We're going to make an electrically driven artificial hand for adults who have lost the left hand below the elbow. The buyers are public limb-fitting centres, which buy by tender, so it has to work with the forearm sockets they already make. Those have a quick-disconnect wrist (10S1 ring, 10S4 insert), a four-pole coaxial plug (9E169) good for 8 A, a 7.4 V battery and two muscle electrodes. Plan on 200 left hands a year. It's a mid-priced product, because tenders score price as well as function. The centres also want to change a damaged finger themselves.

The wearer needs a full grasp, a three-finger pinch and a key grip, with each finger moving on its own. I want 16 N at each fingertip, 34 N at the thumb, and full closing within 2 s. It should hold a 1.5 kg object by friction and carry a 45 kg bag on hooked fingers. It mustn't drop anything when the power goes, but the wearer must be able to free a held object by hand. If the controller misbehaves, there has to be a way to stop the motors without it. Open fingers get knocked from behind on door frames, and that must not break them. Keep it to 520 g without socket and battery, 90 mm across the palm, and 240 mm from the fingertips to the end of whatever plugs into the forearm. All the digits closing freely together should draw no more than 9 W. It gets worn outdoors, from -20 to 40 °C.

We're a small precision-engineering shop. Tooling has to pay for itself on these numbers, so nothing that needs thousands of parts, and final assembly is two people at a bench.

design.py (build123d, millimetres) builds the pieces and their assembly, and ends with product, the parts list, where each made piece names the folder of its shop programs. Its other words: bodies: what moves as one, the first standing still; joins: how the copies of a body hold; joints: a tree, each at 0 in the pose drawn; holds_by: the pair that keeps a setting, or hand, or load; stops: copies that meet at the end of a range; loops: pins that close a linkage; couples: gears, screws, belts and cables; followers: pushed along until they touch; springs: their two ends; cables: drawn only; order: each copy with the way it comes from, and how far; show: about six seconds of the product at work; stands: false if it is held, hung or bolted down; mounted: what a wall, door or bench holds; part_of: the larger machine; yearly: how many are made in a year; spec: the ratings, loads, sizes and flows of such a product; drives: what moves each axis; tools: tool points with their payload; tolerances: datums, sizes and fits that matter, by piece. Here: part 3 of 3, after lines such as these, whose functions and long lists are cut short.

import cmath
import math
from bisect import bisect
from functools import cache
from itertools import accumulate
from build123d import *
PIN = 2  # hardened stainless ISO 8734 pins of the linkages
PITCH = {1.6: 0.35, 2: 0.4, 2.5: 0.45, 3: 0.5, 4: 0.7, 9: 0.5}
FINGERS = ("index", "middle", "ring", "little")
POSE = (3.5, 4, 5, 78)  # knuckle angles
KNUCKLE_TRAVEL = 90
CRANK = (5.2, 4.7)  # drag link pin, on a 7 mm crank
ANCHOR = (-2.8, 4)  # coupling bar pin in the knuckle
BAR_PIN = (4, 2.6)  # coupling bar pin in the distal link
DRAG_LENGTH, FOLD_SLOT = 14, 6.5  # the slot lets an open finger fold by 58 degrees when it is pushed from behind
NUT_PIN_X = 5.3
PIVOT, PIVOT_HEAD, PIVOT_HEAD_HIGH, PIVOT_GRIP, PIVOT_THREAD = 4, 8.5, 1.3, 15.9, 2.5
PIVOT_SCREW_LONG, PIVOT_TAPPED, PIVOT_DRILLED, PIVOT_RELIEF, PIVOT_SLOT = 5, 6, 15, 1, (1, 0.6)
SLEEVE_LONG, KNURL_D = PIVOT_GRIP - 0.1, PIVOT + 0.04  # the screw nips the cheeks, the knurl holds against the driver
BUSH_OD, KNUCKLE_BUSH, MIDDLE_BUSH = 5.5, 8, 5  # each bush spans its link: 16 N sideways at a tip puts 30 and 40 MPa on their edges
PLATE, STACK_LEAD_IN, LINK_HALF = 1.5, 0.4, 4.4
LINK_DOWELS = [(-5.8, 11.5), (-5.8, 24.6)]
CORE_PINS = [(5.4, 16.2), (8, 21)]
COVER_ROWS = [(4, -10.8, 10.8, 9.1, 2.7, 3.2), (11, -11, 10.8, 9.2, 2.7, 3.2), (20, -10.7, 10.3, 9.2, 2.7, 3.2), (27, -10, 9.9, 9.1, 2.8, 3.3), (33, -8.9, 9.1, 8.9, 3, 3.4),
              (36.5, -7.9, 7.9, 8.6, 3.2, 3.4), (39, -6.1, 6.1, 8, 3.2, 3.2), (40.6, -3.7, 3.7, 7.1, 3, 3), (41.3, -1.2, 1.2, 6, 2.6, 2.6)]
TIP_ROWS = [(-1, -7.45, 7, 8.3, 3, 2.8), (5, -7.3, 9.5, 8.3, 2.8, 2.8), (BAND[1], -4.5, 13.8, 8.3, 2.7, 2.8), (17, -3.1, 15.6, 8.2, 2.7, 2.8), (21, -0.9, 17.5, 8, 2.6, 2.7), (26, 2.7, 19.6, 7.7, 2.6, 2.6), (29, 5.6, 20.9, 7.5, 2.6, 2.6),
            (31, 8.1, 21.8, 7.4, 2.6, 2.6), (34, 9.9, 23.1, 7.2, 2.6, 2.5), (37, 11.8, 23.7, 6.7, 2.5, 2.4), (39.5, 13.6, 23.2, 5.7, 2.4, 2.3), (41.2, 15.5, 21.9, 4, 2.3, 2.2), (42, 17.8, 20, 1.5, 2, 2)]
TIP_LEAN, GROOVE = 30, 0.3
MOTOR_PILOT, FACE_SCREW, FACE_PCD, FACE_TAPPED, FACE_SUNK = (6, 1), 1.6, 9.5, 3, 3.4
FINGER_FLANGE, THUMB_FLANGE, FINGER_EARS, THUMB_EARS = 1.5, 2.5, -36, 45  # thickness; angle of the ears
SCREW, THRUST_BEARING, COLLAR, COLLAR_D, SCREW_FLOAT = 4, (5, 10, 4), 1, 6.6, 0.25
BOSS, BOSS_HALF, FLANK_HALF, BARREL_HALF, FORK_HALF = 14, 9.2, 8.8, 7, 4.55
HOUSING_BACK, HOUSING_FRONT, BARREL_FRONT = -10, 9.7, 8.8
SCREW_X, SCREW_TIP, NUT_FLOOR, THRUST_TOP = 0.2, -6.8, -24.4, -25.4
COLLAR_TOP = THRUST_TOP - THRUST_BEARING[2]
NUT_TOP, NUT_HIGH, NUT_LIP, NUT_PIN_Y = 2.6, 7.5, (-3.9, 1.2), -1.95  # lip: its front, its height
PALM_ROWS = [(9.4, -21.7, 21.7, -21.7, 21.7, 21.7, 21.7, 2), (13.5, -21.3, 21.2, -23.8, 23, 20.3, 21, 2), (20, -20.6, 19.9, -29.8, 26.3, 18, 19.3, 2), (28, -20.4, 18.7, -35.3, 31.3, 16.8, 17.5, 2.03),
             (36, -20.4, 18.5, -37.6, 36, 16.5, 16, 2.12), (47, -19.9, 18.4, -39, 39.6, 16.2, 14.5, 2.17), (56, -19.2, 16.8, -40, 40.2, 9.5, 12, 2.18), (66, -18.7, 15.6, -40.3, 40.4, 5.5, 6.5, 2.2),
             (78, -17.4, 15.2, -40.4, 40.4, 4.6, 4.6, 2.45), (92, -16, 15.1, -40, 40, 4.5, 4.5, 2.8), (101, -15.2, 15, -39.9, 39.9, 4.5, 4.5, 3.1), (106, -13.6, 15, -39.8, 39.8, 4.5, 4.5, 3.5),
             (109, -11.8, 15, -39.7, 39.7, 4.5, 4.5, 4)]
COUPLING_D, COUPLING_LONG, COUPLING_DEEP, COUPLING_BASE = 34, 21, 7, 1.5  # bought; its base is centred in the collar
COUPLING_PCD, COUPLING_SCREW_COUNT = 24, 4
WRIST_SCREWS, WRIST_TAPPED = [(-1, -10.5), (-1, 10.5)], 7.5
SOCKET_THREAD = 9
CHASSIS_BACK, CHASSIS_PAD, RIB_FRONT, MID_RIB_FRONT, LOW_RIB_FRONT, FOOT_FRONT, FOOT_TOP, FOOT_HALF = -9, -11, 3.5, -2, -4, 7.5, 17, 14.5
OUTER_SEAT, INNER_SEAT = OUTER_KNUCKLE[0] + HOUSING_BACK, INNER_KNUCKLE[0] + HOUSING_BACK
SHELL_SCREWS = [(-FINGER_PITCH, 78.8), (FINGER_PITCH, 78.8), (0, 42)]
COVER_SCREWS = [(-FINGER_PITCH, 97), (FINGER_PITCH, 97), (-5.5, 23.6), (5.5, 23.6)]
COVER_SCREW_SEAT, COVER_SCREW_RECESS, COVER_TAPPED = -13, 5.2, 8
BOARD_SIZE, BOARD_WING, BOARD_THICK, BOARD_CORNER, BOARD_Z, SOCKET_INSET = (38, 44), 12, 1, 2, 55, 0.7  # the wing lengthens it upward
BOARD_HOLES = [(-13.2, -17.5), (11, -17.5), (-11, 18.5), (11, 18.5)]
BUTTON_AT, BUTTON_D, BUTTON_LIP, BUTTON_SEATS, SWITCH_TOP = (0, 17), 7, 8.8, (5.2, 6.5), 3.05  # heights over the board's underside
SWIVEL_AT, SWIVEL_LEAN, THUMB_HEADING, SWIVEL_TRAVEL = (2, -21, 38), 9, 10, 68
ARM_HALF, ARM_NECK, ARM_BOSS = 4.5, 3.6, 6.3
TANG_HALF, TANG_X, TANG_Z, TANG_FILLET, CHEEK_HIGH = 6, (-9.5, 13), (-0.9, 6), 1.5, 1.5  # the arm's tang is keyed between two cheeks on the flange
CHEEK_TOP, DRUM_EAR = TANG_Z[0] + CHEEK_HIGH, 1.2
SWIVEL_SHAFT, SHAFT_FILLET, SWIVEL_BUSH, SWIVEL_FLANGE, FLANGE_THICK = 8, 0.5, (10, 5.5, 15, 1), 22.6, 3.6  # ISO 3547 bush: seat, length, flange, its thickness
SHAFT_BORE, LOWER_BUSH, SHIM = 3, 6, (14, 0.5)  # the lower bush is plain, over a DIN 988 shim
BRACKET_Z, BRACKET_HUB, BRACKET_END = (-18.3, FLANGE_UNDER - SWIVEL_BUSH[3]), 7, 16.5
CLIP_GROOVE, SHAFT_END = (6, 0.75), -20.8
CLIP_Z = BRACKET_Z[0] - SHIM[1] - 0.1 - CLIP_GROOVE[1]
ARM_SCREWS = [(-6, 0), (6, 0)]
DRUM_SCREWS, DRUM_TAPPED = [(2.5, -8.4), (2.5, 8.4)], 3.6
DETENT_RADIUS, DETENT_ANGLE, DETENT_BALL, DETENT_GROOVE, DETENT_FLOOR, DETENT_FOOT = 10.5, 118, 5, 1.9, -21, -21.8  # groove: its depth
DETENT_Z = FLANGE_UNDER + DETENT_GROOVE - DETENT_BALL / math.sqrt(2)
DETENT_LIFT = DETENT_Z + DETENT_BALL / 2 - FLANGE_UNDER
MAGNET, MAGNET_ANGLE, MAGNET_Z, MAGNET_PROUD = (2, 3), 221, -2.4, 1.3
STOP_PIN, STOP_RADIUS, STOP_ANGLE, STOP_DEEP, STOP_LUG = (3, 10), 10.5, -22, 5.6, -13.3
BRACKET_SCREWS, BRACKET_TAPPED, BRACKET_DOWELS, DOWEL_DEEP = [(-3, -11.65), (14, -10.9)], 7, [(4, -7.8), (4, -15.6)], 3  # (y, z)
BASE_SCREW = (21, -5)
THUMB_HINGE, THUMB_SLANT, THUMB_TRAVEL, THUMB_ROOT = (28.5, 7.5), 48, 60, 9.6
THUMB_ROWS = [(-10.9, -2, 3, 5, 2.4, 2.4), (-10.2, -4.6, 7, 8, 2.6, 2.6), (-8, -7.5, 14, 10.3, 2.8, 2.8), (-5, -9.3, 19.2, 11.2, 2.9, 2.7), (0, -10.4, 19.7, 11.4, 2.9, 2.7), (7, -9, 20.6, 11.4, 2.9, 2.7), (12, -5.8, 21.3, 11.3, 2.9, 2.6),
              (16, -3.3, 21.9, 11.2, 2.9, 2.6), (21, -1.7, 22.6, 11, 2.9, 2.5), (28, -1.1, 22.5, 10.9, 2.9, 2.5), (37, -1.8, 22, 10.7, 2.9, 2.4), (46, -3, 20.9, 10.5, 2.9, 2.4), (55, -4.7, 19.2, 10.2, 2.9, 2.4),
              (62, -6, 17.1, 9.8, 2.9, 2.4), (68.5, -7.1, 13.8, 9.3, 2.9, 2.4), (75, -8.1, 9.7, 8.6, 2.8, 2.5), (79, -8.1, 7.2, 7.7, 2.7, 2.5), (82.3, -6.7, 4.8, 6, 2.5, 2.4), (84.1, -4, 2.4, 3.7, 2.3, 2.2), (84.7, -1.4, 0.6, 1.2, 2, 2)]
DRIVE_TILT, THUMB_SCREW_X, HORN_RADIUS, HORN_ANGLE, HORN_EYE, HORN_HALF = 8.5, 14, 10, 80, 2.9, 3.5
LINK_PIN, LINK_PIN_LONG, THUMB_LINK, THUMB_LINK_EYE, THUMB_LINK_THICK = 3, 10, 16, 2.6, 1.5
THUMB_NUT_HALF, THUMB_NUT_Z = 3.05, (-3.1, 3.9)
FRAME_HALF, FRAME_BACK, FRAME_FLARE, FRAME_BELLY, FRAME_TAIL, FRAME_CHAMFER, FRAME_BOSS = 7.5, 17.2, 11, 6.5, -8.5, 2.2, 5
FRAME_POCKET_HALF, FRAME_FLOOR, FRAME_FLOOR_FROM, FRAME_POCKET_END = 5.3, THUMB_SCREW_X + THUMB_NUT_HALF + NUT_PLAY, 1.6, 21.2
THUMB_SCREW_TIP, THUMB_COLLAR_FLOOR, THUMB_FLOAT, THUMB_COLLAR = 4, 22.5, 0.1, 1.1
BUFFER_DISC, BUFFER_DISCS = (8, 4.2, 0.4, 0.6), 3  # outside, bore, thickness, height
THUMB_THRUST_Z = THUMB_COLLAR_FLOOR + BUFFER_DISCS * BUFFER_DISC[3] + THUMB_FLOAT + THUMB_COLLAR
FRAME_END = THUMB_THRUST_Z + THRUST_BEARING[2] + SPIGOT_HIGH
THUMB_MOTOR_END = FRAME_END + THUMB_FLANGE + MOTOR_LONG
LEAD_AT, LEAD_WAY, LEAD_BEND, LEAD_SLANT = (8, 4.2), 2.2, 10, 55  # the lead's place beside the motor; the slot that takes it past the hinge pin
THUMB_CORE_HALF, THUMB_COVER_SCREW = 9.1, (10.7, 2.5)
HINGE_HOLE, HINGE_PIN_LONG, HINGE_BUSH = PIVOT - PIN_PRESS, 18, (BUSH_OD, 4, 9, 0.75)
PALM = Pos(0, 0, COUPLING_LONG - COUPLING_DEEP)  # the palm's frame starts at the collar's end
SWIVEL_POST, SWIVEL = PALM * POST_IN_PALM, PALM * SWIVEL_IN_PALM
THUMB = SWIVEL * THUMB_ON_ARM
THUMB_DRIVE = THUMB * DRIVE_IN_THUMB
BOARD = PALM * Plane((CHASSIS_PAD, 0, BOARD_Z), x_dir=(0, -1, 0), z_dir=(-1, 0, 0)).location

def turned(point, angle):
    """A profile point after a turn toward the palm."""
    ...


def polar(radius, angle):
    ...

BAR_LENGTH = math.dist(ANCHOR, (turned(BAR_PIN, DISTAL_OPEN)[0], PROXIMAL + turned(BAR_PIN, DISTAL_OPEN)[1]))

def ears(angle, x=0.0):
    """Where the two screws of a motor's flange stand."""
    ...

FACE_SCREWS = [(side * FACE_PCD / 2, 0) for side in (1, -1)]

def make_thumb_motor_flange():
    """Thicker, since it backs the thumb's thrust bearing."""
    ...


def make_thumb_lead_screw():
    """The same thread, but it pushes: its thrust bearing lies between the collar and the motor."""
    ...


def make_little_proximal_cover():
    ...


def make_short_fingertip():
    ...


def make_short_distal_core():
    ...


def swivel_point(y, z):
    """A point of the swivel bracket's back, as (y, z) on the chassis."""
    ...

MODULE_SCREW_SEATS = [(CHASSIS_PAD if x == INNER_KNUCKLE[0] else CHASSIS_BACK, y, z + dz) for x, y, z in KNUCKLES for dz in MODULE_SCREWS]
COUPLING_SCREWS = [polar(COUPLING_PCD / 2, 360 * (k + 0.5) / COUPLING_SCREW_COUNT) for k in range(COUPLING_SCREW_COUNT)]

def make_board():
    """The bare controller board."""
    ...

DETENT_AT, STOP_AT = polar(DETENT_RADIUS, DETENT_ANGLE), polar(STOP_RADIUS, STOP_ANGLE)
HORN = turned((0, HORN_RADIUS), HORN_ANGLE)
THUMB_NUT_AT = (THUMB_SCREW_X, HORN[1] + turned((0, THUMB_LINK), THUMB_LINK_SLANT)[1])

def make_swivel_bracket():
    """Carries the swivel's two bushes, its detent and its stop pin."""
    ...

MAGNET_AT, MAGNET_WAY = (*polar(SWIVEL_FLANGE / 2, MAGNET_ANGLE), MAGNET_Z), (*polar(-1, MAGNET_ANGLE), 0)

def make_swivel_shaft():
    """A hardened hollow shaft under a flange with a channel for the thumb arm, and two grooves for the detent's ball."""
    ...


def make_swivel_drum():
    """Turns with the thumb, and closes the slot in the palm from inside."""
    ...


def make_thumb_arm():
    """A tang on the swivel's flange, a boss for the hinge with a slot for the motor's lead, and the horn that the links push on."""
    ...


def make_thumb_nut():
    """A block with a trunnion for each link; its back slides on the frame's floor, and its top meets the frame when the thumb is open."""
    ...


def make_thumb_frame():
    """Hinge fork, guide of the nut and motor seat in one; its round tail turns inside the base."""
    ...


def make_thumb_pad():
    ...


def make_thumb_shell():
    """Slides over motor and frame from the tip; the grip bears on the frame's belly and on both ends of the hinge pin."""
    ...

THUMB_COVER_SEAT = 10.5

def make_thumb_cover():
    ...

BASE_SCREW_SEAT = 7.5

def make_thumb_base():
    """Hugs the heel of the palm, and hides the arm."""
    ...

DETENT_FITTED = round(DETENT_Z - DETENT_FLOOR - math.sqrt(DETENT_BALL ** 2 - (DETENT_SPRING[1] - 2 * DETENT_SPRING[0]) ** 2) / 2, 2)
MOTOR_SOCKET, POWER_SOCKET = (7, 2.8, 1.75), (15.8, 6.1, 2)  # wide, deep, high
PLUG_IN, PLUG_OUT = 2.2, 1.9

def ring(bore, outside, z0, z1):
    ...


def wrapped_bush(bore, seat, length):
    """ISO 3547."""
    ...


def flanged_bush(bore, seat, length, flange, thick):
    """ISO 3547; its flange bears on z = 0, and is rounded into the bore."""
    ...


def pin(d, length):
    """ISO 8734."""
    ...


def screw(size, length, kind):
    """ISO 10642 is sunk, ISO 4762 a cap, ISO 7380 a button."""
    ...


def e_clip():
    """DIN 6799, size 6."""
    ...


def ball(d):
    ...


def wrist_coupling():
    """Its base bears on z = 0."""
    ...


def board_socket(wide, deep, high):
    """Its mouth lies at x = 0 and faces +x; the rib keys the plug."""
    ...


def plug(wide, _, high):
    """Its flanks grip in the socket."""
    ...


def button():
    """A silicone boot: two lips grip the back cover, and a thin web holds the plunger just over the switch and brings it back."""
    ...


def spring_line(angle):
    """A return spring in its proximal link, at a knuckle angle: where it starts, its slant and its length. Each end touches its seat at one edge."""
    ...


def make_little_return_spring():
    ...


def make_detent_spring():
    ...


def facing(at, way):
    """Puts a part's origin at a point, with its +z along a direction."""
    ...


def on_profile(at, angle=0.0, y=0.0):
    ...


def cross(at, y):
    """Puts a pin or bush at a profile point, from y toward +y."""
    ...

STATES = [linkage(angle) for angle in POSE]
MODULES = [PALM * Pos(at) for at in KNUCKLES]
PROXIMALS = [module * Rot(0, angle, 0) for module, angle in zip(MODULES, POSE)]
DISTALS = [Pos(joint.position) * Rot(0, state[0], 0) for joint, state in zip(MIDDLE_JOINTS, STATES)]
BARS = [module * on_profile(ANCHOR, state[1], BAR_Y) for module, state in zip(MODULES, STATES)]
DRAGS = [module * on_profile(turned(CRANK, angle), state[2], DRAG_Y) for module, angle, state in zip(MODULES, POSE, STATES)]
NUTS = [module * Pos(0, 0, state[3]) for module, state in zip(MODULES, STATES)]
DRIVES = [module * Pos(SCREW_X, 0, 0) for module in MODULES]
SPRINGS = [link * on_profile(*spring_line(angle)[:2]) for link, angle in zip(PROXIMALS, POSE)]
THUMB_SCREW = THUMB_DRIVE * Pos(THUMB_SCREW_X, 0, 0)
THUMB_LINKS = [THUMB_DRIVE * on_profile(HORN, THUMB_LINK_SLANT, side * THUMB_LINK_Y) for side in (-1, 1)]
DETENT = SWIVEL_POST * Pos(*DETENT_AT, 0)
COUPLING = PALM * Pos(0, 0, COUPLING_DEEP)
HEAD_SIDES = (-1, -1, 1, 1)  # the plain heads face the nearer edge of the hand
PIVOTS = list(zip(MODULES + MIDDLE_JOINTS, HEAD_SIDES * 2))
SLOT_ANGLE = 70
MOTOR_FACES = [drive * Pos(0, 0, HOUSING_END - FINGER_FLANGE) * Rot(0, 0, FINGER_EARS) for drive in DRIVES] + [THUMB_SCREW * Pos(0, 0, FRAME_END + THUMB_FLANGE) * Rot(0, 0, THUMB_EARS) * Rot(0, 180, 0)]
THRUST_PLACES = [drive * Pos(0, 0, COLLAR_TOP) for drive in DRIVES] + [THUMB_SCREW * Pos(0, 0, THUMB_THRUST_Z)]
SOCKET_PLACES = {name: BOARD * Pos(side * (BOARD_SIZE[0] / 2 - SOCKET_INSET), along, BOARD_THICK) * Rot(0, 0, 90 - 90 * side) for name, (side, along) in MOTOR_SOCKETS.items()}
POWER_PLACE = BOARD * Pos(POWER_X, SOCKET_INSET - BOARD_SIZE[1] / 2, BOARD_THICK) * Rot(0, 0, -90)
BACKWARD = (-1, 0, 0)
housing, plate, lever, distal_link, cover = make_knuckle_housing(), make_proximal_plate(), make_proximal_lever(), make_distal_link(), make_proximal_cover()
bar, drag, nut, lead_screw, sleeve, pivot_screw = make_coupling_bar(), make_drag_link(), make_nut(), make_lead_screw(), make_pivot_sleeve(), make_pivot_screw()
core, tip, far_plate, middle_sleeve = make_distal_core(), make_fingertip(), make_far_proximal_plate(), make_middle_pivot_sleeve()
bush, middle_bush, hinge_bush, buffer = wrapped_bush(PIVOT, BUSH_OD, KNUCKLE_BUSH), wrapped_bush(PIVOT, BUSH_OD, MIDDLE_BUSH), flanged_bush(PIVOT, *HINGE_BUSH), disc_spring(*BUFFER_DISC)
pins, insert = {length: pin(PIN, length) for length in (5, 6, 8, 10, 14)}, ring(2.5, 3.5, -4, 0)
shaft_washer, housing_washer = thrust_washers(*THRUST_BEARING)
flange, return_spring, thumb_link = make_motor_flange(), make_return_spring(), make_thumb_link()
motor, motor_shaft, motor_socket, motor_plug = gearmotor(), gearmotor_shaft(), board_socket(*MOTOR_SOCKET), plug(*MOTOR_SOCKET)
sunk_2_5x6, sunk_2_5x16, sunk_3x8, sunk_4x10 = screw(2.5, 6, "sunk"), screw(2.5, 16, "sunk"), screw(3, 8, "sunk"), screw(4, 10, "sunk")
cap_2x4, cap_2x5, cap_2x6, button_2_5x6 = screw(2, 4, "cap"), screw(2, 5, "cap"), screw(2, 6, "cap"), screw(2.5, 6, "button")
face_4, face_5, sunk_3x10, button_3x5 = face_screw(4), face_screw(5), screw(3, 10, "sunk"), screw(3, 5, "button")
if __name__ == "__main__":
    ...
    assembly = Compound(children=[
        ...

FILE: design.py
        *[COUPLING * facing((*at, 0), (0, 0, -1)) * sunk_4x10 for at in WRIST_SCREWS],  # Wrist screw
        COUPLING * wrist_coupling(),  # Wrist coupling-1
        *[COUPLING * facing((*at, -COUPLING_BASE), (0, 0, -1)) * button_3x5 for at in COUPLING_SCREWS],  # Coupling screw
        *[PALM * facing((RIB_FRONT, y, z), BACKWARD) * insert for y, z in SHELL_SCREWS],  # Shell insert
        *[PALM * facing((CHASSIS_BACK, y, z), BACKWARD) * sunk_2_5x16 for y, z in SHELL_SCREWS],  # Shell screw
        *[PALM * facing((COVER_SCREW_SEAT, y, z), BACKWARD) * button_2_5x6 for y, z in COVER_SCREWS],  # Cover screw
        BOARD * make_board(),  # Controller board-1
        *[BOARD * Pos(x, y, BOARD_THICK) * cap_2x4 for x, y in BOARD_HOLES],  # Board screw
        *[place * motor_socket for place in SOCKET_PLACES.values()],  # Motor socket
        *[place * motor_plug for place in SOCKET_PLACES.values()],  # Motor plug
        POWER_PLACE * board_socket(*POWER_SOCKET),  # Power socket-1
        POWER_PLACE * plug(*POWER_SOCKET),  # Power plug-1
        BOARD * Pos(*BUTTON_AT, 0) * button(),  # Button cap-1
        *[module * housing for module in MODULES],  # Knuckle housing
        *[PALM * facing(at, BACKWARD) * sunk_2_5x6 for at in MODULE_SCREW_SEATS],  # Module screw
        *[face * motor for face in MOTOR_FACES],  # Gearmotor
        *[face * motor_shaft for face in MOTOR_FACES],  # Gearmotor shaft
        *[face * flange for face in MOTOR_FACES[:4]],  # Motor flange
        *[face * Pos(*at, FINGER_FLANGE) * face_4 for face in MOTOR_FACES[:4] for at in FACE_SCREWS],  # Face screw
        *[face * facing((*at, 0), (0, 0, -1)) * cap_2x5 for face in MOTOR_FACES[:4] for at in ears(0)],  # Flange screw
        *[drive * Rot(0, 0, FINGER_EARS) * lead_screw for drive in DRIVES],  # Lead screw
        *[place * shaft_washer for place in THRUST_PLACES],  # Thrust bearing shaft washer
        *[place * housing_washer for place in THRUST_PLACES],  # Thrust bearing housing washer
        *[place * nut for place in NUTS],  # Lead nut
        *[place * cross((NUT_PIN_X, 0), NUT_PIN_Y) * pins[6] for place in NUTS],  # Nut pin
        *[place * drag for place in DRAGS],  # Drag link
        *[place * bar for place in BARS],  # Coupling bar
        *[place * return_spring for place in SPRINGS[:3]],  # Return spring
        SPRINGS[3] * make_little_return_spring(),  # Little return spring-1
        *[module * cross(ANCHOR, -6.4) * pins[14] for module in MODULES],  # Anchor pin
        *[link * lever for link in PROXIMALS],  # Proximal lever
        *[link * Pos(0, PLATE / 2 - LINK_HALF, 0) * plate for link in PROXIMALS],  # Proximal plate
        *[link * Pos(0, LINK_HALF - PLATE / 2, 0) * far_plate for link in PROXIMALS],  # Far proximal plate
        *[link * cross(at, -4) * pins[8] for link in PROXIMALS for at in LINK_DOWELS],  # Link dowel
        *[link * cross(CRANK, -3.8) * pins[8] for link in PROXIMALS],  # Crank pin
        *[link * cross((0, 0), -KNUCKLE_BUSH / 2) * bush for link in PROXIMALS],  # Pivot bush
        *[link * cross((0, 0), -MIDDLE_BUSH / 2) * middle_bush for link in DISTALS],  # Middle pivot bush
        *[link * cover for link in PROXIMALS[:3]],  # Proximal cover
        PROXIMALS[3] * make_little_proximal_cover(),  # Little proximal cover-1
        *[place * facing((0, side * PIVOT_GRIP / 2, 0), (0, side, 0)) * sleeve for place, side in PIVOTS[:4]],  # Pivot sleeve
        *[place * facing((0, side * PIVOT_GRIP / 2, 0), (0, side, 0)) * middle_sleeve for place, side in PIVOTS[4:]],  # Middle pivot sleeve
        *[place * Rot(0, SLOT_ANGLE, 0) * Pos(0, -side * PIVOT_GRIP / 2, 0) * Rot(90 * side, 0, 0) * pivot_screw for place, side in PIVOTS],  # Pivot screw
        *[link * distal_link for link in DISTALS],  # Distal link
        *[link * cross(BAR_PIN, -2.8) * pins[5] for link in DISTALS],  # Bar pin
        *[link * cross(at, -5) * pins[10] for link in DISTALS for at in CORE_PINS],  # Core pin
        *[link * core for link in DISTALS[:3]],  # Distal core
        DISTALS[3] * make_short_distal_core(),  # Short distal core-1
        *[link * tip for link in DISTALS[:3]],  # Fingertip
        DISTALS[3] * make_short_fingertip(),  # Short fingertip-1
        SWIVEL_POST * make_swivel_bracket(),  # Swivel bracket-1
        *[PALM * facing((CHASSIS_PAD, *swivel_point(*at)), BACKWARD) * sunk_3x8 for at in BRACKET_SCREWS],  # Bracket screw
        *[PALM * facing((OUTER_SEAT + DOWEL_DEEP, *swivel_point(*at)), BACKWARD) * pins[6] for at in BRACKET_DOWELS],  # Bracket dowel
        SWIVEL_POST * Pos(0, 0, BRACKET_Z[1]) * flanged_bush(SWIVEL_SHAFT, *SWIVEL_BUSH),  # Swivel bush-1
        SWIVEL_POST * Pos(0, 0, BRACKET_Z[0]) * wrapped_bush(SWIVEL_SHAFT, SWIVEL_BUSH[0], LOWER_BUSH),  # Lower swivel bush-1
        SWIVEL_POST * Pos(*STOP_AT, BRACKET_Z[1] - STOP_DEEP) * pin(*STOP_PIN),  # Stop pin-1
        DETENT * Pos(0, 0, DETENT_FLOOR) * make_detent_spring(),  # Detent spring-1
        DETENT * Pos(0, 0, DETENT_Z) * ball(DETENT_BALL),  # Detent ball-1
        SWIVEL * make_swivel_shaft(),  # Swivel shaft-1
        SWIVEL * facing(MAGNET_AT, MAGNET_WAY) * Pos(0, 0, -MAGNET_PROUD) * pin(*MAGNET),  # Swivel magnet-1
        SWIVEL * Pos(0, 0, CLIP_Z + CLIP_GROOVE[1]) * ring(SWIVEL_SHAFT + 0.1, SHIM[0], 0, SHIM[1]),  # Swivel shim-1
        SWIVEL * Pos(0, 0, CLIP_Z + 0.03) * Rot(0, 0, 140) * e_clip(),  # Swivel clip-1
        SWIVEL * make_swivel_drum(),  # Swivel drum-1
        *[SWIVEL * Pos(*at, CHEEK_TOP + DRUM_EAR) * cap_2x4 for at in DRUM_SCREWS],  # Drum screw
        SWIVEL * make_thumb_arm(),  # Thumb arm-1
        *[SWIVEL * Pos(*at, TANG_Z[1]) * sunk_3x10 for at in ARM_SCREWS],  # Arm screw
        *[THUMB * facing((0, side * ARM_HALF, 0), (0, side, 0)) * hinge_bush for side in (-1, 1)],  # Hinge bush
        THUMB_DRIVE * cross(HORN, -LINK_PIN_LONG / 2) * pin(LINK_PIN, LINK_PIN_LONG),  # Horn pin-1
        *[place * thumb_link for place in THUMB_LINKS],  # Thumb link
        THUMB_DRIVE * on_profile(THUMB_NUT_AT) * make_thumb_nut(),  # Thumb nut-1
        SWIVEL * make_thumb_base(),  # Thumb base-1
        SWIVEL * cross(BASE_SCREW, BASE_SCREW_SEAT) * button_2_5x6,  # Base screw-1
        THUMB_DRIVE * make_thumb_frame(),  # Thumb frame-1
        THUMB * cross((0, 0), -HINGE_PIN_LONG / 2) * pin(PIVOT, HINGE_PIN_LONG),  # Hinge pin-1
        THUMB_SCREW * Rot(0, 0, THUMB_EARS) * make_thumb_lead_screw(),  # Thumb lead screw-1
        *[THUMB_SCREW * Pos(0, 0, THUMB_COLLAR_FLOOR + (k + 0.5) * BUFFER_DISC[3]) * Rot(180 * k, 0, 0) * buffer for k in range(BUFFER_DISCS)],  # Buffer disc spring
        MOTOR_FACES[4] * make_thumb_motor_flange(),  # Thumb motor flange-1
        *[MOTOR_FACES[4] * Pos(*at, THUMB_FLANGE) * face_5 for at in FACE_SCREWS],  # Thumb face screw
        *[MOTOR_FACES[4] * facing((*at, 0), (0, 0, -1)) * cap_2x6 for at in ears(0)],  # Thumb flange screw
        THUMB * make_thumb_shell(),  # Thumb shell-1
        THUMB * make_thumb_cover(),  # Thumb cover-1
        THUMB * cross(THUMB_COVER_SCREW, THUMB_COVER_SEAT) * screw(2, 5, "sunk"),  # Thumb screw-1
        THUMB * make_thumb_pad(),  # Thumb pad-1
    ])


# ---- The product

def point(place, at=(0, 0, 0)):
    return list((place * Pos(at)).position)


def way(place, direction):
    return list((place * Pos(direction)).position - place.position)


def put(copies, place=None, direction=None, travel=25):
    step = {"put": [copies] if isinstance(copies, str) else copies}
    return step | {"from": way(place, direction), "travel": travel} if direction else step


def every(piece, count):
    return [f"{piece}-{k + 1}" for k in range(count)]


def made(material, finish, **more):
    return {"material": material, "finish": finish, **more}


def thread(male, d, start, end):
    return {"threads": [{"male": male, "d": d, "pitch": PITCH[d], "from": list(start), "to": list(end)}]}


WORLD, Y, UP, DOWN, LEFT = Location(), (0, 1, 0), (0, 0, 1), (0, 0, -1), (0, -1, 0)
NYLON, RUBBER, ANODISED = made("PA12", "#2b2b2d plastic"), made("rubber", "#303134 rubber"), "#2b2b2d anodised aluminium"
ALUMINIUM, STAINLESS = "aluminium 7075-T6", "stainless steel 303"
COVERS = [*every("Proximal cover", 3), "Little proximal cover-1"]
CORES = [*every("Distal core", 3), "Short distal core-1"]
TIPS = [*every("Fingertip", 3), "Short fingertip-1"]
RETURN_SPRINGS = [*every("Return spring", 3), "Little return spring-1"]
MOTOR = "DC gear motor 13 mm, coreless, 7.4 V 19500 rpm, 3.4 mNm/A, 3 ohm, 0.7 A rated, 1.5 A peak, 35:1 planetary 12 mm, with magnetic encoder and suppression capacitor, pilot 6, two M1.6 on 9.5"
THRUST = "thrust ball bearing F5-10M 5x10x4, stainless"
FACE_THREADS = {"threads": [thread(False, FACE_SCREW, (*at, 0), (*at, -FACE_TAPPED))["threads"][0] for at in FACE_SCREWS]}

MADE = {
    **dict.fromkeys(("Palm shell", "Back cover", "Wrist ring", "Proximal cover", "Little proximal cover", "Swivel drum", "Thumb base", "Thumb shell", "Thumb cover"), NYLON),
    **dict.fromkeys(("Distal core", "Short distal core"), made("PA12", "#1c1c1d plastic")),
    **dict.fromkeys(("Palm pad", "Thumb pad", "Fingertip", "Short fingertip"), RUBBER),
    **dict.fromkeys(("Knuckle housing", "Thumb frame", "Thumb arm"), made(ALUMINIUM, ANODISED)),
    **dict.fromkeys(("Chassis", "Swivel bracket", "Proximal lever", "Proximal plate", "Far proximal plate", "Distal link", "Motor flange", "Thumb motor flange"), made(ALUMINIUM, "aluminium")),
    **dict.fromkeys(("Drag link", "Coupling bar", "Thumb link"), made("stainless spring steel 301", "stainless steel")),
    "Wrist collar": made("aluminium 6061-T6", ANODISED),
    **dict.fromkeys(("Pivot sleeve", "Middle pivot sleeve"), made(STAINLESS, "stainless steel", **thread(False, PIVOT_THREAD, (0, 0, -SLEEVE_LONG), (0, 0, PIVOT_TAPPED - SLEEVE_LONG)))),
    "Pivot screw": made(STAINLESS, "stainless steel", **thread(True, PIVOT_THREAD, (0, 0, -PIVOT_RELIEF), (0, 0, -PIVOT_SCREW_LONG))),
    "Lead screw": made(STAINLESS, "stainless steel", **thread(True, SCREW, (0, 0, SCREW_TIP), (0, 0, NUT_FLOOR))),
    "Lead nut": made("phosphor bronze", "bronze", **thread(False, SCREW, (SCREW_X, 0, NUT_TOP), (SCREW_X, 0, NUT_TOP - NUT_HIGH))),
    "Thumb lead screw": made(STAINLESS, "stainless steel", **thread(True, SCREW, (0, 0, THUMB_SCREW_TIP), (0, 0, FRAME_POCKET_END + 0.2))),
    "Thumb nut": made("phosphor bronze", "bronze", **thread(False, SCREW, (0, 0, THUMB_NUT_Z[0]), (0, 0, THUMB_NUT_Z[1]))),
    "Swivel shaft": made("stainless steel 420", "stainless steel"),
    **dict.fromkeys(("Return spring", "Little return spring", "Detent spring"), made("stainless spring steel 301", "stainless steel")),
    "Controller board": made("FR4", "green"),
}
# All screws and the pivot screws go in with medium thread lock; lead screws, the nuts' guides, link pins, springs and the detent are greased.
STANDARD = {
    "Wrist screw": "ISO10642 M4x10", "Shell screw": "ISO10642 M2.5x16", "Module screw": "ISO10642 M2.5x6", "Bracket screw": "ISO10642 M3x8", "Arm screw": "ISO10642 M3x10", "Thumb screw": "ISO10642 M2x5",
    "Cover screw": "ISO7380 M2.5x6", "Base screw": "ISO7380 M2.5x6", "Board screw": "ISO4762 M2x4", "Drum screw": "ISO4762 M2x4", "Flange screw": "ISO4762 M2x5", "Thumb flange screw": "ISO4762 M2x6",
    "Coupling screw": "ISO7380 M3x5", "Shell insert": "INSERT M2.5x4", "Swivel clip": "DIN6799 6", "Swivel magnet": "MAGNET 2x3",
}
PINS = {"Bar pin": (PIN, 5), "Core pin": (PIN, 10), "Anchor pin": (PIN, 14), "Hinge pin": (PIVOT, HINGE_PIN_LONG), "Horn pin": (LINK_PIN, LINK_PIN_LONG), "Stop pin": STOP_PIN,
        **dict.fromkeys(("Nut pin", "Bracket dowel"), (PIN, 6)), **dict.fromkeys(("Link dowel", "Crank pin"), (PIN, 8))}
UNITS = {
    **{name: (f"dowel pin ISO 8734 {d}x{length} C1, hardened martensitic stainless steel", "stainless steel", round(0.006 * d * d * length, 2), {}) for name, (d, length) in PINS.items()},
    **{name: (f"countersunk screw DIN 965 M1.6x{length}, stainless", "stainless steel", 0.07, thread(True, FACE_SCREW, (0, 0, -0.9), (0, 0, -length))) for name, length in (("Face screw", 4), ("Thumb face screw", 5))},
    "Gearmotor": (MOTOR, "steel", 22.3, FACE_THREADS), "Gearmotor shaft": (MOTOR, "steel", 0.4, {}),
    "Thrust bearing shaft washer": (THRUST, "stainless steel", 0.8, {}), "Thrust bearing housing washer": (THRUST, "stainless steel", 0.5, {}),
    **{name: (f"wrapped bronze plain bush, PTFE lined, ISO 3547 {size}", "bronze", grams, {})
       for name, size, grams in (("Pivot bush", "4x5.5x8", 0.67), ("Middle pivot bush", "4x5.5x5", 0.42), ("Swivel bush", "8x10x5.5, flange 15x1", 1.9), ("Lower swivel bush", "8x10x6", 1.3), ("Hinge bush", "4x5.5x4, flanged", 0.55))},
    "Swivel shim": ("shim washer DIN 988 8x14x0.5, stainless", "stainless steel", 0.4, {}),
    "Detent ball": ("ball 5 mm, hardened stainless steel 440C", "stainless steel", 0.5, {}),
    "Buffer disc spring": ("disc spring DIN 2093 A8, 8x4.2x0.4, stainless", "stainless steel", 0.11, {}),
    "Wrist coupling": ("quick-disconnect wrist coupling, hand side, with ball lock, ratchet and turn-to-release, for Ottobock lamination ring 10S1 and coupling insert 10S4, stainless", "stainless steel", 30, {}),
    "Coaxial socket": ("four-pole coaxial wrist socket 8 A for Ottobock coaxial plug 9E169, M9x0.5", "brass", 5, thread(True, SOCKET_THREAD, (0, 0, 0), (0, 0, 8.5))),
    "Motor socket": ("Hirose DF52 socket DF52-6S-0.8H, 6 poles 1.5 A", "black plastic", 0.06, {}), "Motor plug": ("Hirose DF52 keyed plug DF52-6P-0.8C, 6 poles 1.5 A", "white plastic", 0.04, {}),
    "Power socket": ("Molex Pico-Lock socket 504050-0891, 8 poles 3 A", "black plastic", 0.3, {}), "Power plug": ("Molex Pico-Lock keyed plug 504051-0801, 8 poles 3 A", "black plastic", 0.2, {}),
    "Button cap": ("translucent silicone push-button boot with web, for a 7 mm panel hole", "dark grey rubber", 0.2, {"material": "silicone"}),
}

bodies, joins, joints, loops, couples, springs, drives, module_steps = {"palm": []}, [], [], [], [], [], [], []


def motor_steps(k, flange, face_screws, flange_screws):
    """The flange goes on the gear head first; then the two go on together, with the tang in the screw's pocket. Its screws are set in beside the gear head."""
    face, group = MOTOR_FACES[k], f"motor {k + 1}"
    return [{"group": group, "steps": [put([f"Gearmotor-{k + 1}", f"Gearmotor shaft-{k + 1}"]), put(flange, face, UP), put(face_screws, face, UP)]}, put(f"@{group}", face, DOWN),
            *[{"put": [copy], "path": [way(face, (0, 0, -8)), way(face, (5 * side, 0, 0)), way(face, (0, 0, -40))]} for copy, side in zip(flange_screws, (1, -1))]]


for k, name in enumerate(FINGERS):
    one = lambda piece, more=0: f"{piece}-{k + 1 + more}"
    two = lambda piece: [f"{piece}-{2 * k + 1}", f"{piece}-{2 * k + 2}"]
    module, link, distal, angle = MODULES[k], PROXIMALS[k], DISTALS[k], POSE[k]
    near_plate, far_plate = one("Proximal plate"), one("Far proximal plate")
    head = (0, HEAD_SIDES[k], 0)
    tail = (0, -HEAD_SIDES[k], 0)
    nut_pin = point(DRAGS[k], (0, 0, -DRAG_LENGTH))
    bodies |= {
        f"{name} proximal": [one("Proximal lever"), near_plate, far_plate, *two("Link dowel"), one("Crank pin"), one("Pivot bush"), COVERS[k], one("Middle pivot sleeve"), one("Pivot screw", 4)],
        f"{name} distal": [one("Distal link"), one("Middle pivot bush"), one("Bar pin"), *two("Core pin"), CORES[k], TIPS[k]],
        f"{name} coupling bar": [one("Coupling bar")],
        f"{name} drag link": [one("Drag link")],
        f"{name} nut pin": [one("Nut pin")],
        f"{name} nut": [one("Lead nut")],
        f"{name} screw": [one("Lead screw"), one("Gearmotor shaft"), one("Thrust bearing shaft washer")],
    }
    joins += [[pin_, piece, "press"] for pin_ in (*two("Link dowel"), one("Crank pin"), one("Pivot bush")) for piece in (one("Proximal lever"), near_plate, far_plate)]
    joins += [[pin_, one("Distal link"), "press"] for pin_ in (one("Middle pivot bush"), one("Bar pin"), *two("Core pin"))]
    joins += [[one("Pivot sleeve"), one("Knuckle housing"), "press"], [one("Middle pivot sleeve"), near_plate if HEAD_SIDES[k] < 0 else far_plate, "press"]]
    joins += [[CORES[k], one("Distal link"), "glue"], [TIPS[k], CORES[k], "glue"]]
    joints += [
        {"name": f"{name} knuckle", "type": "hinge", "on": "palm", "moves": f"{name} proximal", "at": point(module), "axis": Y, "range": [-angle, KNUCKLE_TRAVEL - angle]},
        {"name": f"{name} middle joint", "type": "hinge", "on": f"{name} proximal", "moves": f"{name} distal", "at": point(distal), "axis": Y},
        {"name": f"{name} anchor", "type": "hinge", "on": "palm", "moves": f"{name} coupling bar", "at": point(BARS[k]), "axis": Y},
        {"name": f"{name} crank", "type": "hinge", "on": f"{name} proximal", "moves": f"{name} drag link", "at": point(DRAGS[k]), "axis": Y},
        # The return spring holds the slot's end against the nut's pin; only a finger that is held bent lets the pin run up the slot.
        {"name": f"{name} fold", "type": "slide", "on": f"{name} drag link", "moves": f"{name} nut pin", "at": nut_pin, "axis": way(DRAGS[k], UP), "range": [0, FOLD_SLOT]},
        {"name": f"{name} nut", "type": "slide", "on": "palm", "moves": f"{name} nut", "at": point(DRIVES[k], (0, 0, STATES[k][3])), "axis": UP},
        {"name": f"{name} screw", "type": "hinge", "on": "palm", "moves": f"{name} screw", "at": point(DRIVES[k], (0, 0, COLLAR_TOP)), "axis": UP},
    ]
    loops += [{"between": [f"{name} coupling bar", f"{name} distal"], "at": point(BARS[k], (0, 0, BAR_LENGTH)), "axis": Y}, {"between": [f"{name} nut pin", f"{name} nut"], "at": nut_pin, "axis": Y}]
    couples += [{"follows": f"{name} screw", "drive": f"{name} nut", "ratio": -360 / PITCH[SCREW], "between": [one("Lead screw"), one("Lead nut")]}]
    springs += [{"copy": RETURN_SPRINGS[k], "from": [f"{name} proximal", point(SPRINGS[k])], "to": [f"{name} coupling bar", point(SPRINGS[k], (0, 0, spring_line(angle)[2]))]}]
    # Peak at 1.5 A, rated at 0.7 A, less 0.15 A of free running: 3.4 mN m/A, 35:1 at 81%, screw at 35%, nut guide and pins at 85%, less the spring.
    # Speed as it closes freely on 0.23 A, at 18500 rpm.
    drives += [{"joint": f"{name} knuckle", "by": [one("Gearmotor"), one("Gearmotor shaft")], "rated": 0.68, "peak": 1.78, "speed": 56}]
    module_steps += [{"group": f"{name} module", "steps": [
        put(one("Knuckle housing")),
        {"group": f"{name} finger", "steps": [
            put(one("Proximal lever")), put(one("Pivot bush"), link, LEFT), put(two("Link dowel"), link, LEFT), put(far_plate, link, Y),
            {"group": f"{name} tip", "steps": [
                put(one("Distal link")), put(one("Middle pivot bush"), distal, Y), put(one("Coupling bar"), distal, (0.94, 0, -0.34)), put(one("Bar pin"), distal, Y),
                put(CORES[k], distal, (0.17, 0, 0.985)), put(two("Core pin"), distal, Y), put(TIPS[k], distal, (turned((0, 1), TIP_LEAN)[0], 0, turned((0, 1), TIP_LEAN)[1]), 40),
                put(RETURN_SPRINGS[k], SPRINGS[k], DOWN)]},
            put(f"@{name} tip", link, LEFT), put(near_plate, link, LEFT), put(COVERS[k], link, DOWN, 55), put(one("Middle pivot sleeve"), link, head), put(one("Pivot screw", 4), link, tail),
            {"group": f"{name} nut", "steps": [put(one("Lead nut")), put(one("Drag link"), module, UP), put(one("Nut pin"), module, Y)]},
            put(f"@{name} nut", link, (0.8, 0, -0.6)), put(one("Crank pin"), link, Y)]},
        put(f"@{name} finger", module, UP, 45), put(one("Anchor pin"), module, Y), put(one("Pivot sleeve"), module, head), put(one("Pivot screw"), module, tail),
        put([one("Thrust bearing housing washer"), one("Thrust bearing shaft washer")], module, DOWN), put(one("Lead screw"), module, DOWN, 35),
        *motor_steps(k, one("Motor flange"), two("Face screw"), two("Flange screw"))]},
        put(f"@{name} module", module, UP, 80), put(two("Module screw"), WORLD, BACKWARD)]

thumb_steps = [
    put("Thumb frame-1"),
    {"group": "arm", "steps": [put("Thumb arm-1"), put("Hinge bush-1", SWIVEL, LEFT), put("Hinge bush-2", SWIVEL, Y), put("Horn pin-1", SWIVEL, Y),
                               put("Thumb link-1", SWIVEL, LEFT), put("Thumb nut-1", SWIVEL, Y), put("Thumb link-2", SWIVEL, Y)]},
    put("@arm", THUMB_DRIVE, BACKWARD, 30), *[put(copy, THUMB_DRIVE, UP) for copy in every("Buffer disc spring", BUFFER_DISCS)],
    put("Thumb lead screw-1", THUMB_DRIVE, UP, 35), put(["Thrust bearing shaft washer-5", "Thrust bearing housing washer-5"], THUMB_DRIVE, UP),
    *motor_steps(4, "Thumb motor flange-1", every("Thumb face screw", 2), every("Thumb flange screw", 2)),
    put("Thumb shell-1", THUMB_DRIVE, UP, 90), put("Hinge pin-1", THUMB, Y), put("Thumb cover-1", THUMB, (1, 0, 0), 35), put("Thumb screw-1", THUMB, Y),
    put("Thumb pad-1", THUMB, BACKWARD), put("Thumb base-1", THUMB, (0.9, 0, -0.44), 40), put("Base screw-1", THUMB, Y)]
swivel_steps = [
    put("Swivel bracket-1"), put("Swivel bush-1", SWIVEL, UP), put("Lower swivel bush-1", SWIVEL, DOWN), put("Stop pin-1", SWIVEL, UP), put(every("Bracket dowel", 2), WORLD, BACKWARD),
    put("Detent spring-1", SWIVEL, UP), put("Detent ball-1", SWIVEL, UP), {"group": "shaft", "steps": [put("Swivel shaft-1"), put("Swivel magnet-1", SWIVEL, (*polar(1, MAGNET_ANGLE), 0))]},
    put("@shaft", SWIVEL, UP), put("Swivel shim-1", SWIVEL, DOWN), put("Swivel clip-1", SWIVEL, (*polar(1, -40), 0)), put("Swivel drum-1", SWIVEL, UP), put(every("Drum screw", 2), SWIVEL, UP)]


def lead(socket, *points):
    """A six-core lead from a motor to its plug."""
    place = SOCKET_PLACES[socket]
    return {"d": 1.5, "finish": "black rubber", "through": [*points, ["palm", point(place, (PLUG_OUT, 0, MOTOR_SOCKET[2] / 2)), way(place, BACKWARD)]]}


def in_palm(at, direction, side=1):
    return ["palm", point(PALM, (at[0], side * at[1], at[2])), [direction[0], side * direction[1], direction[2]]]


def carried(body, place, at, direction):
    return [body, point(place, at), way(place, direction)]


product = {
    "name": "Myoelectric prosthetic robot hand, five motors",
    "yearly": 200,
    "part_of": "myoelectric arm prosthesis",
    "stands": False,
    "mounted": ["Wrist coupling-1"],
    "pieces": {**{name: {"folder": name.lower().replace(" ", "_"), **entry} for name, entry in MADE.items()},
               **{name: {"bought": size} for name, size in STANDARD.items()},
               **{name: {"bought": unit, "finish": finish, "grams": grams, **more} for name, (unit, finish, grams, more) in UNITS.items()}},
    "bodies": bodies | {
        "thumb base": ["Swivel shaft-1", "Swivel magnet-1", "Swivel shim-1", "Swivel clip-1", "Swivel drum-1", *every("Drum screw", 2), "Thumb arm-1", *every("Arm screw", 2), *every("Hinge bush", 2), "Horn pin-1", "Thumb base-1", "Base screw-1"],
        "thumb": ["Thumb frame-1", "Hinge pin-1", "Thrust bearing housing washer-5", "Gearmotor-5", "Thumb motor flange-1", *every("Thumb face screw", 2), *every("Thumb flange screw", 2),
                  "Thumb shell-1", "Thumb cover-1", "Thumb screw-1", "Thumb pad-1", *every("Buffer disc spring", BUFFER_DISCS)],
        "thumb screw": ["Thumb lead screw-1", "Thrust bearing shaft washer-5", "Gearmotor shaft-5"],
        "thumb nut": ["Thumb nut-1"], "thumb link 1": ["Thumb link-1"], "thumb link 2": ["Thumb link-2"],
        "detent": ["Detent ball-1"]},
    "joins": joins + [
        ["Palm pad-1", "Palm shell-1", "glue"], ["Thumb pad-1", "Thumb shell-1", "glue"], ["Button cap-1", "Back cover-1", "press"], ["Swivel magnet-1", "Swivel shaft-1", "glue"],
        *[[copy, "Palm shell-1", "press"] for copy in every("Shell insert", 3)],  # knurled, and sunk in hot
        *[[copy, "Swivel bracket-1", "press"] for copy in ("Stop pin-1", "Swivel bush-1", "Lower swivel bush-1", *every("Bracket dowel", 2))],
        *[[copy, "Thumb arm-1", "press"] for copy in ("Horn pin-1", *every("Hinge bush", 2))], ["Hinge pin-1", "Thumb frame-1", "press"],
        *[[socket, "Controller board-1", "solder"] for socket in (*every("Motor socket", 5), "Power socket-1")],
        *[[plug_, socket, "press"] for plug_, socket in zip((*every("Motor plug", 5), "Power plug-1"), (*every("Motor socket", 5), "Power socket-1"))]],  # plugged in, held by their own catches
    "joints": joints + [
        {"name": "thumb detent", "type": "slide", "on": "palm", "moves": "detent", "at": point(DETENT, (0, 0, DETENT_Z)), "axis": way(SWIVEL, DOWN), "range": [0, DETENT_LIFT + 0.1]},
        {"name": "thumb swivel", "type": "hinge", "on": "palm", "moves": "thumb base", "at": point(SWIVEL), "axis": way(SWIVEL, DOWN), "range": [0, SWIVEL_TRAVEL], "holds_by": ["Detent ball-1", "Swivel shaft-1"]},
        {"name": "thumb flexion", "type": "hinge", "on": "thumb base", "moves": "thumb", "at": point(THUMB), "axis": way(THUMB, LEFT), "range": [0, THUMB_TRAVEL]},
        *[{"name": f"thumb horn {k + 1}", "type": "hinge", "on": "thumb base", "moves": f"thumb link {k + 1}", "at": point(place), "axis": way(THUMB, LEFT)} for k, place in enumerate(THUMB_LINKS)],
        {"name": "thumb nut", "type": "slide", "on": "thumb", "moves": "thumb nut", "at": point(THUMB_SCREW, (0, 0, THUMB_NUT_AT[1])), "axis": way(THUMB_SCREW, UP)},
        {"name": "thumb screw", "type": "hinge", "on": "thumb", "moves": "thumb screw", "at": point(THRUST_PLACES[4]), "axis": way(THUMB_SCREW, UP)}],
    "stops": [{"joint": "thumb swivel", "at": at, "between": ["Swivel shaft-1", "Stop pin-1"]} for at in (0, SWIVEL_TRAVEL)],
    "loops": loops + [{"between": [f"thumb link {k + 1}", "thumb nut"], "at": point(place, (0, 0, THUMB_LINK)), "axis": way(THUMB, LEFT)} for k, place in enumerate(THUMB_LINKS)],
    "followers": [*[{"joint": f"{name} fold", "between": [f"Nut pin-{k + 1}", f"Drag link-{k + 1}"], "toward": -1} for k, name in enumerate(FINGERS)],
                  {"joint": "thumb detent", "between": ["Detent ball-1", "Swivel shaft-1"], "toward": -1}],
    "couples": couples + [{"follows": "thumb screw", "drive": "thumb nut", "ratio": -360 / PITCH[SCREW], "between": ["Thumb lead screw-1", "Thumb nut-1"]}],

    "springs": springs + [{"copy": "Detent spring-1", "from": ["palm", point(DETENT, (0, 0, DETENT_FLOOR))], "to": ["detent", point(DETENT, (0, 0, DETENT_FLOOR + DETENT_FITTED))]}],
    # The same motor and screw: 409 N on the nut at 1.5 A, guide and pins at 92%, shortest arm 9.4 mm: 47 N at the pad. Speed on 0.17 A, at 19000 rpm.
    "drives": drives + [{"joint": "thumb flexion", "by": ["Gearmotor-5", "Gearmotor shaft-5"], "rated": 1.4, "peak": 3.5, "speed": 35}],
    "tools": [{"on": "Palm pad-1", "at": point(PALM, (PALM_ROWS[8][2], 0, 75.6)), "payload_kg": 1.5}],
    # Rails: 7.4 V (8.4 V full), 7.7 A peak, from the two cells in the forearm socket, through the coaxial socket, the wrist lead, J6 (three poles each way), fuse F1 and
    # polarity switch Q1; from there through stop switch Q2 to the five bridges, and through regulator U7 as 3.3 V, 0.1 A, to controller U6, radio U10 and the encoders.
    # Motors and their encoders, a six-core lead each: index U1 and J1, middle U2 and J2, thumb U3 and J3, little U4 and J4, ring U5 and J5.
    # Each bridge limits its motor to 1.5 A and reports the current. The two electrode signals come on the wrist lead to analogue inputs of U6.
    # Button SW1 under the back cover's cap clears latch U8, which opens Q2 whatever the controller does; only a fresh pulse from U6 closes it again.
    # Hall switch U9 tells U6 whether the thumb is lateral or opposed. Radio U10 is the prosthetist's link for fitting; beeper BZ1 signals a change of grip.
    # The screws lock themselves: there are no brakes. Without current, a thing held by the thumb is freed by pushing the thumb aside over its detent; what the fingers clamp against the palm stays held.
    # U6 homes the thumb on its disc springs at a third of its speed, and stops it at 0.5 A.
    "cables": [
        *[lead(name, in_palm((-2.3, 30.75, 46.5), (-1, 0, 0.5), side), in_palm((-7.8, 30.5, 55), (-0.2, 0, 1), side), in_palm((-11.3, 26.5, 64.5), (-0.5, -0.7, 0.5), side)) for name, side in (("index", -1), ("little", 1))],
        lead("middle", in_palm((-2.1, -14.5, 50.2), (-0.6, -0.8, 0)), in_palm((-7.5, -23.5, 50), (-0.6, -0.75, 0.1)), in_palm((-11.7, -25.5, 54), (-0.6, 0.5, 0.6))),
        lead("ring", in_palm((-1.5, 8.5, 48.5), (-0.5, 0, -1)), in_palm((-9.5, 12.5, 44.5), (-0.4, 0.9, 0)), in_palm((-10.1, 22, 46), (0, 0.9, 0.4)), in_palm((-11.5, 26, 51), (-0.4, 0, 0.9))),
        # The thumb's lead passes 3 mm from the hinge's axis; the 3 mm that it gains as the thumb closes lie in the shell's hollow.
        lead("thumb", carried("thumb", THUMB_DRIVE, (9, 3.4, THUMB_MOTOR_END - 1.5), (-0.25, 0.2, -1)), *[carried("thumb", THUMB_DRIVE, (*LEAD_AT, z), DOWN) for z in (THUMB_MOTOR_END - 10, FRAME_END, FRAME_POCKET_END)],
             carried("thumb", THUMB_DRIVE, (3.5, 1.5, 13), (-0.55, -0.3, -0.8)), carried("thumb", THUMB_DRIVE, (-1.1, 0, 6.2), (-0.45, 0, -0.9)),
             carried("thumb base", SWIVEL, (17.5, 0, 4.55), BACKWARD), carried("thumb base", SWIVEL, (9.5, 0, 6.85), (-1, 0, 0.15)), carried("thumb base", SWIVEL, (2, 0, 6.85), BACKWARD),
             in_palm((-6, -22.8, 44.7), (-0.9, -0.4, 0.05)), in_palm((-10.5, -24.5, 44.9), (-1, 0.2, 0))),
        {"d": 2.5, "finish": "black rubber", "through": [in_palm((0, 0, COUPLING_DEEP + 9), UP), in_palm((-7, 0, 24), (-1, 0, 0.2)), ["palm", point(POWER_PLACE, (PLUG_OUT, 0, POWER_SOCKET[2] / 2)), way(POWER_PLACE, BACKWARD)]]}],
    "order": [
        put("Palm shell-1"), put(every("Shell insert", 3), WORLD, BACKWARD), put("Palm pad-1", WORLD, (0.95, -0.3, 0), 40),
        {"group": "spine", "steps": [put("Chassis-1"), {"group": "swivel", "steps": swivel_steps}, put("@swivel", WORLD, (1, 0, 0), 30), put(every("Bracket screw", 2), WORLD, BACKWARD)]},
        {"put": ["@spine"], "path": [[-5, 0, 10], [-45, 0, 0]]}, put(every("Shell screw", 3), WORLD, BACKWARD),
        {"group": "wrist", "steps": [put("Wrist collar-1"), put("Coaxial socket-1", WORLD, DOWN), put("Wrist ring-1", WORLD, UP)]}, put("@wrist", WORLD, DOWN), put(every("Wrist screw", 2), WORLD, DOWN),
        put("Wrist coupling-1", WORLD, DOWN), put(every("Coupling screw", COUPLING_SCREW_COUNT), WORLD, DOWN, 30),
        {"group": "thumb", "steps": thumb_steps}, put("@thumb", SWIVEL, (1, 0, 0), 40), {"put": every("Arm screw", 2), "path": [way(SWIVEL, (0, 0, 12)), [-40, 0, 0]]},
        *module_steps,
        {"group": "board", "steps": [put("Controller board-1"), put([*every("Motor socket", 5), "Power socket-1"], WORLD, BACKWARD)]}, put("@board", WORLD, BACKWARD), put(every("Board screw", 4), WORLD, BACKWARD),
        *[put(f"Motor plug-{k + 1}", place, (1, 0, 0), 5) for k, place in enumerate(SOCKET_PLACES.values())], put("Power plug-1", POWER_PLACE, (1, 0, 0), 3.5),
        {"group": "back", "steps": [put("Back cover-1"), put("Button cap-1", WORLD, BACKWARD)]}, put("@back", WORLD, BACKWARD, 30), put(every("Cover screw", 4), WORLD, BACKWARD)],
    "show": [
        {"move": {"little knuckle": POSE[0] - POSE[3], "index knuckle": 38, "middle knuckle": 40, "thumb flexion": 20}, "seconds": 1.4},
        {"move": {"index knuckle": 0, "middle knuckle": 0, "thumb flexion": 0}, "seconds": 0.8},
        {"move": {"thumb swivel": SWIVEL_TRAVEL}, "seconds": 0.5},
        {"move": {f"{name} knuckle": 80 - angle for name, angle in zip(FINGERS, POSE)}, "seconds": 1.4},
        {"move": {"thumb flexion": 55}, "seconds": 1.6},
        {"move": {**{f"{name} knuckle": 0 for name in FINGERS}, "thumb flexion": 0}, "seconds": 1.6},
        {"move": {"thumb swivel": 0}, "seconds": 0.5}],
    "spec": {"grams": 520, "volts": 7.4, "watts": 9, "celsius": [-20, 40], "mates": [["Wrist coupling-1", "Ottobock quick-disconnect 10S1 with 10S4"]],
             # 16 N at a fingertip and 34 N at the thumb, as in a tripod grip; a quarter of a 45 kg bag on a hooked finger.
             "loads": [{"on": "Fingertip-1", "newtons": 16, "way": way(DISTALS[0], BACKWARD), "at": point(DISTALS[0], (TIP_ROWS[8][2], 0, TIP_ROWS[8][0]))},
                       {"on": "Thumb pad-1", "newtons": 34, "way": way(THUMB, (1, 0, 0)), "at": point(THUMB, (THUMB_ROWS[15][1], 0, THUMB_ROWS[15][0]))},
                       {"on": "Little proximal cover-1", "newtons": 110, "way": UP, "at": point(PROXIMALS[3], (COVER_ROWS[2][2], 0, COVER_ROWS[2][0]))}]},
    "tolerances": {
        "Knuckle housing": {"general": "ISO 2768-fH", "datums": [[HOUSING_BACK, 0, -27], [0, FORK_HALF + 1, 0]],
                            "features": [{"at": [0, FORK_HALF + 1, 0], "d": PIVOT, "size": "H7"}, {"at": [SCREW_X, 0, COLLAR_TOP + 1], "d": THRUST_BEARING[1], "size": "H7", "ra": 0.8}]},
        "Thumb frame": {"general": "ISO 2768-fH", "datums": [[0, FRAME_HALF - 1, 0], [THUMB_SCREW_X, 0, THUMB_THRUST_Z + 1]],
                        "features": [{"at": [THUMB_SCREW_X, 0, THUMB_THRUST_Z + 1], "d": THRUST_BEARING[1], "size": "H7", "position": 0.04, "ra": 0.8}]},
        "together": [["Proximal lever", "Proximal plate"], ["Proximal lever", "Far proximal plate"], ["Chassis", "Swivel bracket"]]},
}
